Laboratories that run liquid chromatographs collect the spent solvent in glass bottles with GL45 necks. Loose tubes in an open neck drip, and solvent evaporates into the room. These users need a bottle cap manifold: a screw closure that gathers all the waste lines of a bench into one closed bottle, with a vent for a carbon filter.

Users already own the fittings. Three thin lines, up to 3.2 mm outside, use 1/4-28 UNF flat-bottom nuts and ferrules. Three drain hoses and the vent filter use 1/8-27 NPT plastic fittings. Full bottles are changed daily with the lines attached, so the lines must not wind up. The wetted side meets water, ethanol, methanol and acetonitrile. The closure comes apart by hand for washing.

The maker is a small laboratory-ware firm that mills, turns, welds, thermoforms and prints plastics, and has suppliers for moulding, rubber, sheet cutting, springs and metalwork.

| Item | Target or limit |
|---|---|
| Volume | 1,000 a year |
| Bottle neck | GL45: cap thread 45.3 mm major, 42.6 mm minor, pitch 4 mm; bore 27 mm or more; 24 mm free from rim to shoulder |
| Size without fittings | at most 60 mm wide, 60 mm high |
| Mass | at most 35 g, so that small bottles stay stable |
| Large fittings | up to 15 mm across corners; at least 7 mm of thread; tightened to 1 N m |
| Small fittings | nuts up to 10 mm across; flat seat 6.4 to 8.5 mm deep; tightened to 0.4 N m |
| Vent | above all the drains |
| Closing | tight at 0.1 bar after 1.5 N m by hand |
| Torque on the lines, closure loose | under 0.1 N m |
| Taking apart and refitting | at most 100 N by hand |
| Temperature | −20 to 80 °C in use; steam at 121 °C, loosened |

---

**What the bottle change demands**

Closing a GL45 cap takes two to three turns. A one-piece cap with ports would wind the six lines by as much, so the ports and the thread must be separate pieces: a collar that screws and a manifold that stays still.

The main load between them is the clamp force. With friction of 0.2 at the thread (mean radius 22 mm, lead 0.029) and at the collar's shoulder (radius 20.2 mm), 1.5 N m gives 1500 / (22 × 0.229 + 20.2 × 0.2), or about 165 N. The leak test is small beside it: 0.1 bar over a 30 mm bore lifts with 7 N.

**How wide the port block can be**

The neck thread sets a chain of diameters. The collar's thread crests are at 42.6 mm, and the moulding core behind them must unscrew through them, so the seat above the thread is 42.4 mm. The manifold's flange inside it is 41.8 mm. The collar's shoulder must overlap that flange, so its opening is 39.4 mm. After edge breaks and fillets a land about 1 mm wide remains, some 122 mm², which carries 165 N at 1.4 MPa. The manifold passes up through the opening, so its body is 37.6 mm.

A wider head screwed on an adapter would escape this chain, but it adds a piece and another joint that solvent must not pass. I keep the manifold in one piece.

**Seven fittings on a 37.6 mm body**

A flat roof is the obvious choice. Large ports have 11.6 mm countersinks, so on a flat roof their axes can lie at most 13 mm from the centre. Two 15 mm fittings side by side need 15 mm. A body wide enough for that, 41.6 mm, would leave no shoulder.

A conical roof with ports square to it spreads the fittings outward. Below about 32° the central and ring fittings still overlap in plan. At 60° the product would be 61 mm high. I take 40°. The large ring ports then sit on a 28 mm circle, and the inner corners of their fittings stay 8.3 mm from the axis, against 7.5 mm for the central one. The small ports alternate with them on a 30.4 mm circle, with 14.7 mm between neighbouring mouths where 12.5 mm is needed.

The seventh port is axial, in a boss 5.7 mm high, and takes the vent. A boss 12.7 mm wide would leave only 1.2 mm of wall beside the thread, with an estimated 20 MPa of hoop stress at 1 N m. The ring fittings leave room for 14.5 mm, which makes the wall 2.1 mm. As a thick-walled tube it then sees 20 × 2.99 / 4.72, or about 13 MPa. All ports open into one room, 21 mm across, that drains straight down. Displaced air leaves at its top, above every drain.

**Threads that seal and threads that only push**

The NPT ports seal on their taper, with PTFE tape. The roof is 10 mm thick so that the 8.7 mm long tapered thread fits before the room. After the countersink, 8.0 mm of thread remains in the ring and 8.3 mm in the boss. The hole under it is a straight 8.7 mm, so the thread gets shallower toward its end, from 0.77 to 0.50 mm.

The 1/4-28 ports seal on a flat floor 7.4 mm down, with a 3.3 mm bore beyond it for the tube. An undercut 6.5 mm across and 2.8 mm long above the floor lets a plug threaded to its end reach the seat. At 0.4 N m the nut pushes with about 400 / (0.2 × 6.35) = 315 N. The ferrule has to pass the thread's 5.5 mm core, so it bears on 15 mm² of floor at most, at about 21 MPa. That is high for a plastic. At 80 °C, where polypropylene yields at about half its usual 30 to 35 MPa, the seat can sink, so a harder insert that holds both seat and thread, and so keeps the nut's thrust off the polypropylene, has to be worked out before release, and tested.

**Keeping collar and manifold together**

Off the bottle, the manifold hangs in the collar on a bead of 38.8 mm. A full ring in the collar that catches this bead by 0.35 mm a side would have to stretch by 0.7 / 38.1, or 1.8%, at its bore. In polypropylene that means well over 1,000 N of radial load, which is no job for hands. So the opening clears the bead everywhere except at two flats 38.1 mm apart. These spring the collar oval instead of stretching it. The bead's upper ramp is 18° to the axis and its underside 30°. I estimate 40 N to push the collar on and 60 N to pull it off.

The bead carries no clamp load. On the bottle, the shoulder takes up 0.3 mm of end play and presses on the flange.

**Sealing on glass with hand torque**

Solid PTFE resists the solvents but creeps and does not spring back. Soft rubber springs back but should not stand in solvent. I combine them: 3 mm of silicone at 30 Shore A, cured on a 0.25 mm PTFE facing that meets the glass.

The ring is 40.5 mm outside and covers rims with bores from 27 mm. It hangs on the manifold's 26.5 mm spigot by a 1 mm silicone rib in a groove, so it stays with the manifold when the bottle is changed. The rib stretches 8% to pass the spigot. The facing's 26.3 mm bore stretches only 0.8%, which PTFE recovers from. The spigot ends 2.75 mm below the PTFE face, so drips fall clear of the gasket. Its tip tapers to 24.8 mm, to find a 27 mm bore even when the cap sits off centre.

**Materials and making at 1,000 a year**

Collar and manifold are polypropylene. It resists these solvents and keeps its shape in steam at 121 °C, where polyethylene softens. A PTFE manifold of the same 16 cm³ would weigh 35 g alone.

- *Collar:* injection moulded. Thread, flutes and flats come in one shot. The threaded core unscrews round a fixed pin that forms the flats, while 40 flutes hold the collar in the cavity. This asks for draft, an opening and seat that the core can leave, and fairly even walls. The thinnest, between flute and thread, is 1.7 mm and carries about 0.7 MPa.
- *Manifold:* turned from rod. A 10 mm roof would sink if moulded, and six slanted threads would each need an unscrewing core. On the lathe, an indexer at 40° presents all six ring ports in one clamping.
- *Facing:* cut from film etched on one side.
- *Gasket:* silicone pressed and cured on the etched side.

No bought parts go into the cap, but a relief valve and a 1/8 NPT tee for its vent line are to be bought and packed with it; neither is in the model yet. Both are polypropylene, and the valve's seal is EPDM, which stands these solvents. Bottle, fittings, plugs and filter are the user's.

**Putting it together**

1. Wash the manifold and gauge its threads.
2. Push the faced gasket over the spigot, rib first, until its back meets the flange.
3. Stand the manifold on a post and push the collar down over it until the flats pass the bead.
4. Check that the collar spins, then leak-test on a dummy neck.
5. Pack the cap with the tee, the relief valve and the instructions for fitting them.

**Check against the brief**

| Target | Verdict |
|---|---|
| 1,000 a year | processes suit it; the unscrewing mould is not costed |
| GL45 neck | met: thread groove 12.5 mm long, 3.1 turns; the skirt reaches about 18 mm below the rim, of 24 mm free |
| 60 × 60 mm | met: 54 mm wide, 50.4 mm high at the top of its play |
| 35 g | met by the cap alone: about 27 g as drawn, 28 g with the thread ridges; open with the vent line's tee and valve, which are to be chosen to weigh at most 6 g together |
| Large fittings | room and thread length met (8.0 mm at the shortest); 1 N m to be tested |
| Small fittings | room and seat depth met (7.4 mm); 0.4 N m open, as the seat can sink at 80 °C: to be reworked and tested |
| Vent above the drains | met: its mouth lies 11.4 mm above those of the large drains, the highest |
| Tight at 0.1 bar | to be tested |
| Torque under 0.1 N m, loose | met: 0.17 N × 0.2 / sin 30° × 19 mm, about 1 N mm; about 16 N mm with 2 N of fittings and hoses hanging on it |
| Apart and together under 100 N | to be tested; estimates 60 N and 40 N |
| Solvents, −20 to 80 °C, steam | materials suit the solvents; steam cycles, heat and cold, where polypropylene turns brittle, to be tested |

Weak spots remain:

- **Last part of the turn.** The shoulder drags the manifold with about 165 × 0.2 × 20.2 = 670 N mm, and PTFE slips on glass. The user must steady the manifold with the other hand. The bottle needs holding too, against the thread's 830 N mm, so a stand for it is still to be designed.
- **Vent boss.** Its wall is 2.1 mm beside the thread. About 13 MPa of hoop stress at 1 N m is still an estimate, so it suits plastic fittings only, and the torque test must look for cracks. It must look at the large ring ports too: at the eaves their wall is only about 1.8 mm beside the first thread, though it thickens further in. Creep at 80 °C is not in the stress estimate and must be added before release.
- **Flat rims.** A dead flat glass rim squeezes the gasket by only an estimated 6 to 9%, much less than a rounded one. The leak test must include one.
- **Blocked filter.** The drains share a room with the vent, so without relief they would back up if it clogs. The cap is not for pressure. The relief valve therefore goes on the tee between boss and filter, and opens at 20 mbar or less, a fifth of the leak test. That pressure holds up 2000 / (786 × 9.81), or 0.26 m, of acetonitrile, the lightest of the solvents. The instructions therefore ask for drain hoses that fall at least 0.3 m to the cap; with less fall, solvent can still back up. While open, the valve lets vapour past the carbon. Before release it has to be tested with the filter blocked and all lines running.

design.py (build123d, millimetres) builds the pieces and their assembly, and ends with product, the parts list, where each made piece names the folder of its shop programs. Its other words: bodies: what moves as one, the first standing still; joins: how the copies of a body hold; joints: a tree, each at 0 in the pose drawn; flexible: thin and springy; order: each copy with the way it comes from, and how far; show: about six seconds of the product at work; yearly: how many are made in a year; spec: the ratings, loads, sizes and flows of such a product.

FILE: design.py
"""Seven-port GL45 bottle cap manifold: a port block that swivels in a fluted screw collar."""
from math import cos, radians, tan

from build123d import *


EDGE_R, EDGE_BREAK = 0.5, 0.2
RAMP = 30  # to the axis, of lead-ins and of the bead's underside

# Collar: z = 0 at its mouth
COLLAR_H = 25
BAND_D, BAND_H = 54, 6
DRAFT = 1
GRIP_D, GRIP_TOP_D = 51, 49.6  # over the crests, at the band and at the top
FLUTES, FLUTE_R, FLUTE_DEPTH = 40, 2.9, 0.7
SHOULDER_T, OPENING_D = 2.3, 39.4  # the opening clears the bead
CATCH_AF, CATCH_LAND, CATCH_W = 38.1, 1, 12  # two flats in the opening, which spring the collar oval to pass the bead
GL45_D, GL45_PITCH = 45.3, 4  # GL45 cap thread, DIN 168, with crests of 42.6
THREAD_FROM, THREAD_TO, RUN_OUT = 5.5, 18, 2  # the thread's groove runs out over half a turn
MOUTH_D, MOUTH_H = 48.5, 3  # relief that keeps the band's wall even and leads the neck in
SEAT_D = 42.4  # plain bore round the flange; inside the thread's crests, so that its core unscrews through them

# Manifold: z = 0 at the flange's sealing face
FLANGE_D, FLANGE_T = 41.8, 2
PLAY = 0.3  # the collar's end play between flange and bead
BODY_D, BODY_H = 37.6, 9.7  # its height counts from the collar's top, as do the bead's
BEAD_D, BEAD_LAND, BEAD_H, BEAD_R = 38.8, 1.5, 3.3, 1.5  # snaps between the collar's flats
SLOPE = 40  # of the roof; the ring ports stand square to it
BOSS_D, BOSS_H = 14.5, 5.7  # as wide as the ring fittings allow, for the wall beside the vent's thread
SPIGOT_D, SPIGOT_L, SPIGOT_LEAD = 26.5, 6, 1.5  # enters GL45 necks with bores from 27
GROOVE_D, GROOVE_W, LIP_H = 25, 2, 0.5  # takes the gasket's rib; the lip under it slopes to drain
ROOM_D, ROOF_T = 21, 10  # the room that all ports open into
VENT_D = 6.5  # from the boss into the room

# Ports: three of each size in turn round the roof, and one NPT in the boss
PORTS = 3
NPT_D, NPT_PITCH, NPT_TAPER, NPT_DRILL = 10.24, 0.941, 1 / 16, 8.7  # 1/8-27 NPT, ASME B1.20.1: major diameter at the face
NPT_L, BOSS_DRILL_L = 8.7, 11.5
NPT_CIRCLE, NPT_START, NPT_SINK, BOSS_SINK = 28, -20, 11.6, 11
UNF_D, UNF_PITCH, UNF_DRILL = 6.35, 0.907, 5.5  # 1/4-28 UNF flat-bottom port
UNF_FLOOR = 7.4  # the ferrule's seat, which bears the nut's thrust
RELIEF_D, RELIEF_W = 6.5, 2.8  # undercut above the floor, so that a fully threaded plug reaches it
UNF_BORE = 3.3  # passes 1/8 inch tube
UNF_CIRCLE, UNF_START, UNF_SINK = 30.4, NPT_START + 180 / PORTS, 7
SINK_ANGLE, DRILL_ANGLE = 90, 118

# Gasket, for the rim of a GL45 neck: silicone, faced with PTFE toward the glass and the solvent
GASKET_D, GASKET_BORE = 40.5, 26.3  # the facing's bore hugs the spigot below the groove
RIB_D, RIB_T = 24.6, 1  # of silicone alone, at the back of the bore: it stretches over the spigot into the groove
GASKET_T, FACING_T = 3, 0.25
GASKET_SHORE = 30  # Shore A

CEILING = COLLAR_H - SHOULDER_T
BEAD_Z = FLANGE_T + PLAY + SHOULDER_T  # where the collar's top meets the bead
EAVES_Z = BEAD_Z + BODY_H
SEAT_Z = COLLAR_H - BEAD_Z  # off the bottle the manifold hangs on its bead
DOWN = (Align.CENTER, Align.CENTER, Align.MAX)


def roof_z(d, depth=0):
    """Height of the roof at diameter d, or of a cone so deep under it."""
    return EAVES_Z + (BODY_D - d) / 2 * tan(radians(SLOPE)) - depth / cos(radians(SLOPE))


def ramp_z(d):
    """Height of the bead's underside at diameter d."""
    return BEAD_Z + (d - CATCH_AF) / 2 / tan(radians(RAMP))


def npt_d(depth):
    """Major diameter of a tapered port so deep under its face."""
    return NPT_D - depth * NPT_TAPER


def ring(circle, start):
    """The mouths of a ring of ports, with z pointing out of each."""
    return [Rot(0, 0, start + k * 360 / PORTS) * Pos(circle / 2, 0, roof_z(circle)) * Rot(0, SLOPE, 0) for k in range(PORTS)]


TOP_Z = roof_z(BOSS_D) + BOSS_H
SPIGOT_TIP_D = SPIGOT_D - 2 * SPIGOT_LEAD * tan(radians(RAMP))
PORT_THROUGH = ROOF_T + 1.5
BOSS_PORT = Pos(0, 0, TOP_Z)
NPT_PORTS, UNF_PORTS = ring(NPT_CIRCLE, NPT_START), ring(UNF_CIRCLE, UNF_START)


def corner(sketch, d, z):
    """The corner of a half section at diameter d and height z."""
    return sketch.vertices().sort_by_distance((d / 2, z))[0]


def make_collar():
    lean, seat_from = tan(radians(DRAFT)), THREAD_TO + RUN_OUT
    with BuildPart() as collar:
        with BuildSketch(Plane.XZ) as section:
            Polygon(
                (MOUTH_D / 2, 0), (BAND_D / 2, 0), (BAND_D / 2 - BAND_H * lean, BAND_H),  # band
                (GRIP_D / 2, BAND_H), (GRIP_TOP_D / 2, COLLAR_H),  # grip
                (OPENING_D / 2, COLLAR_H), (OPENING_D / 2 + SHOULDER_T * lean, CEILING),  # shoulder
                (SEAT_D / 2, CEILING), (SEAT_D / 2 + (CEILING - seat_from) * lean, seat_from),  # flange seat
                (GL45_D / 2, THREAD_TO), (GL45_D / 2, THREAD_FROM),  # thread
                (MOUTH_D / 2 - MOUTH_H * lean, MOUTH_H),  # mouth
                align=None)
            fillet([corner(section, GRIP_TOP_D, COLLAR_H), corner(section, SEAT_D, CEILING)], EDGE_R)
        revolve()
        with BuildSketch(Plane.YZ):
            root = CATCH_AF / 2 + (SHOULDER_T - CATCH_LAND) * tan(radians(RAMP))
            Polygon((root, CEILING), (root, COLLAR_H), (CATCH_AF / 2, COLLAR_H), (CATCH_AF / 2, COLLAR_H - CATCH_LAND), align=None)
            mirror(about=Plane.YZ)
        extrude(amount=CATCH_W / 2, both=True)
        with BuildPart(mode=Mode.PRIVATE) as flute:
            for d, z in ((GRIP_D, BAND_H), (GRIP_TOP_D, COLLAR_H)):
                with BuildSketch(Plane.XY.offset(z)), Locations((d / 2 - FLUTE_DEPTH + FLUTE_R, 0)):
                    Circle(FLUTE_R)
            loft()
        with PolarLocations(0, FLUTES, start_angle=180 / FLUTES):
            add(flute.part, mode=Mode.SUBTRACT)
    return collar.part


def make_manifold():
    with BuildPart() as manifold:
        with BuildSketch(Plane.XZ) as section:
            Polygon(
                (ROOM_D / 2, -SPIGOT_L), (SPIGOT_TIP_D / 2, -SPIGOT_L),  # spigot
                (SPIGOT_D / 2, SPIGOT_LEAD - SPIGOT_L), (SPIGOT_D / 2, -GROOVE_W - LIP_H),
                (GROOVE_D / 2, -GROOVE_W), (GROOVE_D / 2, 0),  # gasket groove
                (FLANGE_D / 2, 0), (FLANGE_D / 2, FLANGE_T),  # flange
                (BODY_D / 2, FLANGE_T), (BODY_D / 2, ramp_z(BODY_D)),  # the collar's journal
                (BEAD_D / 2, ramp_z(BEAD_D)), (BEAD_D / 2, BEAD_Z + BEAD_LAND), (BODY_D / 2, BEAD_Z + BEAD_H),  # bead
                (BODY_D / 2, EAVES_Z), (BOSS_D / 2, roof_z(BOSS_D)),  # roof
                (BOSS_D / 2, TOP_Z), (VENT_D / 2, TOP_Z),  # boss
                (VENT_D / 2, roof_z(VENT_D, ROOF_T)), (ROOM_D / 2, roof_z(ROOM_D, ROOF_T)),  # room
                align=None)
            rounded = ((BOSS_D, TOP_Z), (BOSS_D, roof_z(BOSS_D)), (BODY_D, EAVES_Z), (BODY_D, FLANGE_T), (ROOM_D, roof_z(ROOM_D, ROOF_T)))
            fillet([corner(section, d, z) for d, z in rounded], EDGE_R)
            fillet([corner(section, BEAD_D, z) for z in (ramp_z(BEAD_D), BEAD_Z + BEAD_LAND)], BEAD_R)
            broken = ((FLANGE_D, 0), (FLANGE_D, FLANGE_T), (ROOM_D, -SPIGOT_L))
            chamfer([corner(section, d, z) for d, z in broken], EDGE_BREAK)
        revolve()
        with Locations(BOSS_PORT):
            CounterSinkHole(NPT_DRILL / 2, BOSS_SINK / 2, BOSS_DRILL_L, SINK_ANGLE)
            with Locations((0, 0, -BOSS_DRILL_L)):
                Cone(0, NPT_DRILL / 2, NPT_DRILL / 2 / tan(radians(DRILL_ANGLE / 2)), align=DOWN, mode=Mode.SUBTRACT)
        with Locations(*NPT_PORTS):
            CounterSinkHole(NPT_DRILL / 2, NPT_SINK / 2, PORT_THROUGH, SINK_ANGLE)
        with Locations(BOSS_PORT, *NPT_PORTS):
            Cone(npt_d(NPT_L) / 2, NPT_D / 2, NPT_L, align=DOWN, mode=Mode.SUBTRACT)
        with Locations(*UNF_PORTS):
            CounterSinkHole(UNF_D / 2, UNF_SINK / 2, UNF_FLOOR, SINK_ANGLE)
            Hole(UNF_BORE / 2, PORT_THROUGH)
            with Locations((0, 0, RELIEF_W - UNF_FLOOR)):
                Cylinder(RELIEF_D / 2, RELIEF_W, align=DOWN, mode=Mode.SUBTRACT)
    return manifold.part


def make_gasket():
    with BuildPart() as gasket:
        with BuildSketch(Plane.XZ):
            Polygon(
                (GASKET_BORE / 2, 0), (GASKET_D / 2, 0), (GASKET_D / 2, GASKET_T),  # ring
                (RIB_D / 2, GASKET_T), (RIB_D / 2, GASKET_T - RIB_T), (GASKET_BORE / 2, GASKET_T - RIB_T - LIP_H),  # rib
                align=None)
        revolve()
    return gasket.part


def make_facing():
    with BuildPart() as facing:
        with BuildSketch():
            Circle(GASKET_D / 2)
            Circle(GASKET_BORE / 2, mode=Mode.SUBTRACT)
        extrude(amount=FACING_T)
    return facing.part


if __name__ == "__main__":
    assembly = Compound(children=[
        Location((0, 0, 0)) * make_collar(),  # Collar-1
        Location((0, 0, SEAT_Z)) * make_manifold(),  # Manifold-1
        Location((0, 0, SEAT_Z - GASKET_T)) * make_gasket(),  # Gasket-1
        Location((0, 0, SEAT_Z - GASKET_T - FACING_T)) * make_facing(),  # Facing-1
    ])


def inside(mouth, depth):
    """The point so deep in a port, in the product."""
    return list((Pos(0, 0, SEAT_Z) * mouth * Pos(0, 0, -depth)).position)


GL45_THREAD = {"male": False, "d": GL45_D, "pitch": GL45_PITCH, "from": [0, 0, THREAD_FROM], "to": [0, 0, THREAD_TO]}
OUTLET = [0, 0, SEAT_Z - SPIGOT_L + 1]
ON_FLUTES = [GRIP_TOP_D / 2, 0, (BAND_H + COLLAR_H) / 2]

product = {
    "name": "Seven-port GL45 bottle cap manifold",
    "yearly": 1000,
    "pieces": {
        "Collar": {"folder": "collar", "material": "PP", "finish": "#d05c60 plastic", "threads": [GL45_THREAD]},
        "Manifold": {"folder": "manifold", "material": "PP", "finish": "#c8c8c8 plastic"},
        "Gasket": {"folder": "gasket", "material": "silicone", "finish": "white rubber"},
        "Facing": {"folder": "facing", "material": "PTFE", "finish": "white plastic", "flexible": True},
    },
    "bodies": {"manifold": ["Manifold-1", "Gasket-1", "Facing-1"], "collar": ["Collar-1"]},
    "joins": [
        ["Manifold-1", "Collar-1", "snap"],  # on with about 40 N, and off for cleaning with about 60 N
        ["Gasket-1", "Manifold-1", "snap"],  # the rib drops into the groove before the facing mounts the spigot
        ["Gasket-1", "Facing-1", "overmould"],  # the silicone is cured on the film's etched back
    ],
    # The collar also slides by PLAY between bead and flange, and screws on to a bottle that is no piece here
    "joints": [{"name": "swivel", "type": "hinge", "on": "manifold", "moves": "collar", "at": [0, 0, COLLAR_H], "axis": [0, 0, -1]}],
    "order": [
        {"put": ["Manifold-1"]},
        {"group": "faced gasket", "steps": [{"put": ["Facing-1"]}, {"put": ["Gasket-1"], "from": [0, 0, 1], "travel": 5}]},
        {"put": ["@faced gasket"], "from": [0, 0, -1], "travel": 10},
        {"put": ["Collar-1"], "from": [0, 0, 1], "travel": 55},
    ],
    "show": [{"move": {"swivel": 360}, "seconds": 3}, {"move": {"swivel": 0}, "seconds": 3}],
    "spec": {
        "size": [BAND_D, BAND_D, SEAT_Z + TOP_Z],
        "mates": [["Collar-1", "GL45 cap"], ["Manifold-1", "1/4-28 port"], ["Manifold-1", "NPT 1/8"]],
        "wetted": ["Manifold-1", "Facing-1"],
        "meets": ["water", "ethanol", "methanol", "acetonitrile", "autoclave"],
        "range_c": [-20, 121],  # 80 in service; 121 only in the autoclave, with the collar loose
        "bar": 0.1,  # the leak test; in service the bottle is vented
        "flows": [
            *[{"of": "solvent waste", "bar": 0.1, "in": inside(mouth, 2), "out": OUTLET, "bore": 6} for mouth in NPT_PORTS],
            *[{"of": "solvent waste", "bar": 0.1, "in": inside(mouth, 2), "out": OUTLET, "bore": 3} for mouth in UNF_PORTS],
            {"of": "air", "bar": 0.1, "in": OUTLET, "out": inside(BOSS_PORT, 2), "bore": 6},
        ],
        "acts": [
            {"act": "lift", "mate": "GL45 bottle", "grip": "Collar-1", "at": ON_FLUTES, "by": ["weight"], "curve": [[0, 0], [1, 0.26], [50, 0.26]], "source": "worked"},
            {"act": "swivel the loose collar", "joint": "swivel", "from": 0, "to": 360, "grip": "Collar-1", "at": ON_FLUTES, "hold": "Manifold-1",
             "by": [["Collar-1", "Manifold-1"]], "curve": [[0, 0], [2, 1.2], [10, 1], [360, 1]], "source": "worked"},
            {"act": "screw cap close", "mate": "GL45 bottle", "grip": "Collar-1", "at": ON_FLUTES, "hold": "Manifold-1",
             "by": ["Gasket-1", ["Collar-1", "Manifold-1"], "glass thread"], "curve": [[0, 0], [10, 20], [860, 20], [880, 700], [900, 1500]], "source": "worked"},
            # In the next three the hand grips the nut, fitting or hose, which are no pieces here, and steadies the manifold
            {"act": "fitting nut", "mate": "1/4-28 fitting", "grip": "Manifold-1", "at": inside(UNF_PORTS[2], 0), "hold": "Manifold-1",
             "by": ["ferrule"], "curve": [[0, 0], [10, 10], [1980, 10], [2160, 300]], "source": "usual for finger-tight nuts"},
            {"act": "screw in a barb, plug or vent", "mate": "1/8 NPT fitting", "grip": "Manifold-1", "at": inside(NPT_PORTS[0], 0), "hold": "Manifold-1",
             "by": ["taper thread", "PTFE tape"], "curve": [[0, 0], [10, 20], [1570, 200], [2110, 900]], "source": "usual for plastic pipe fittings"},
            {"act": "hose on barb", "mate": "drain hose", "grip": "Manifold-1", "at": inside(NPT_PORTS[0], 0), "hold": "Manifold-1",
             "by": ["hose stretch"], "curve": [[0, 0], [3, 25], [12, 35]], "source": "usual for soft hose"},
            {"act": "screw cap open", "mate": "GL45 bottle", "grip": "Collar-1", "at": ON_FLUTES, "hold": "Manifold-1",
             "by": ["Gasket-1", ["Collar-1", "Manifold-1"], "glass thread"], "curve": [[0, 0], [2, 900], [20, 500], [40, 20], [900, 20]], "source": "usual for bottle caps"},
        ],
    },
}
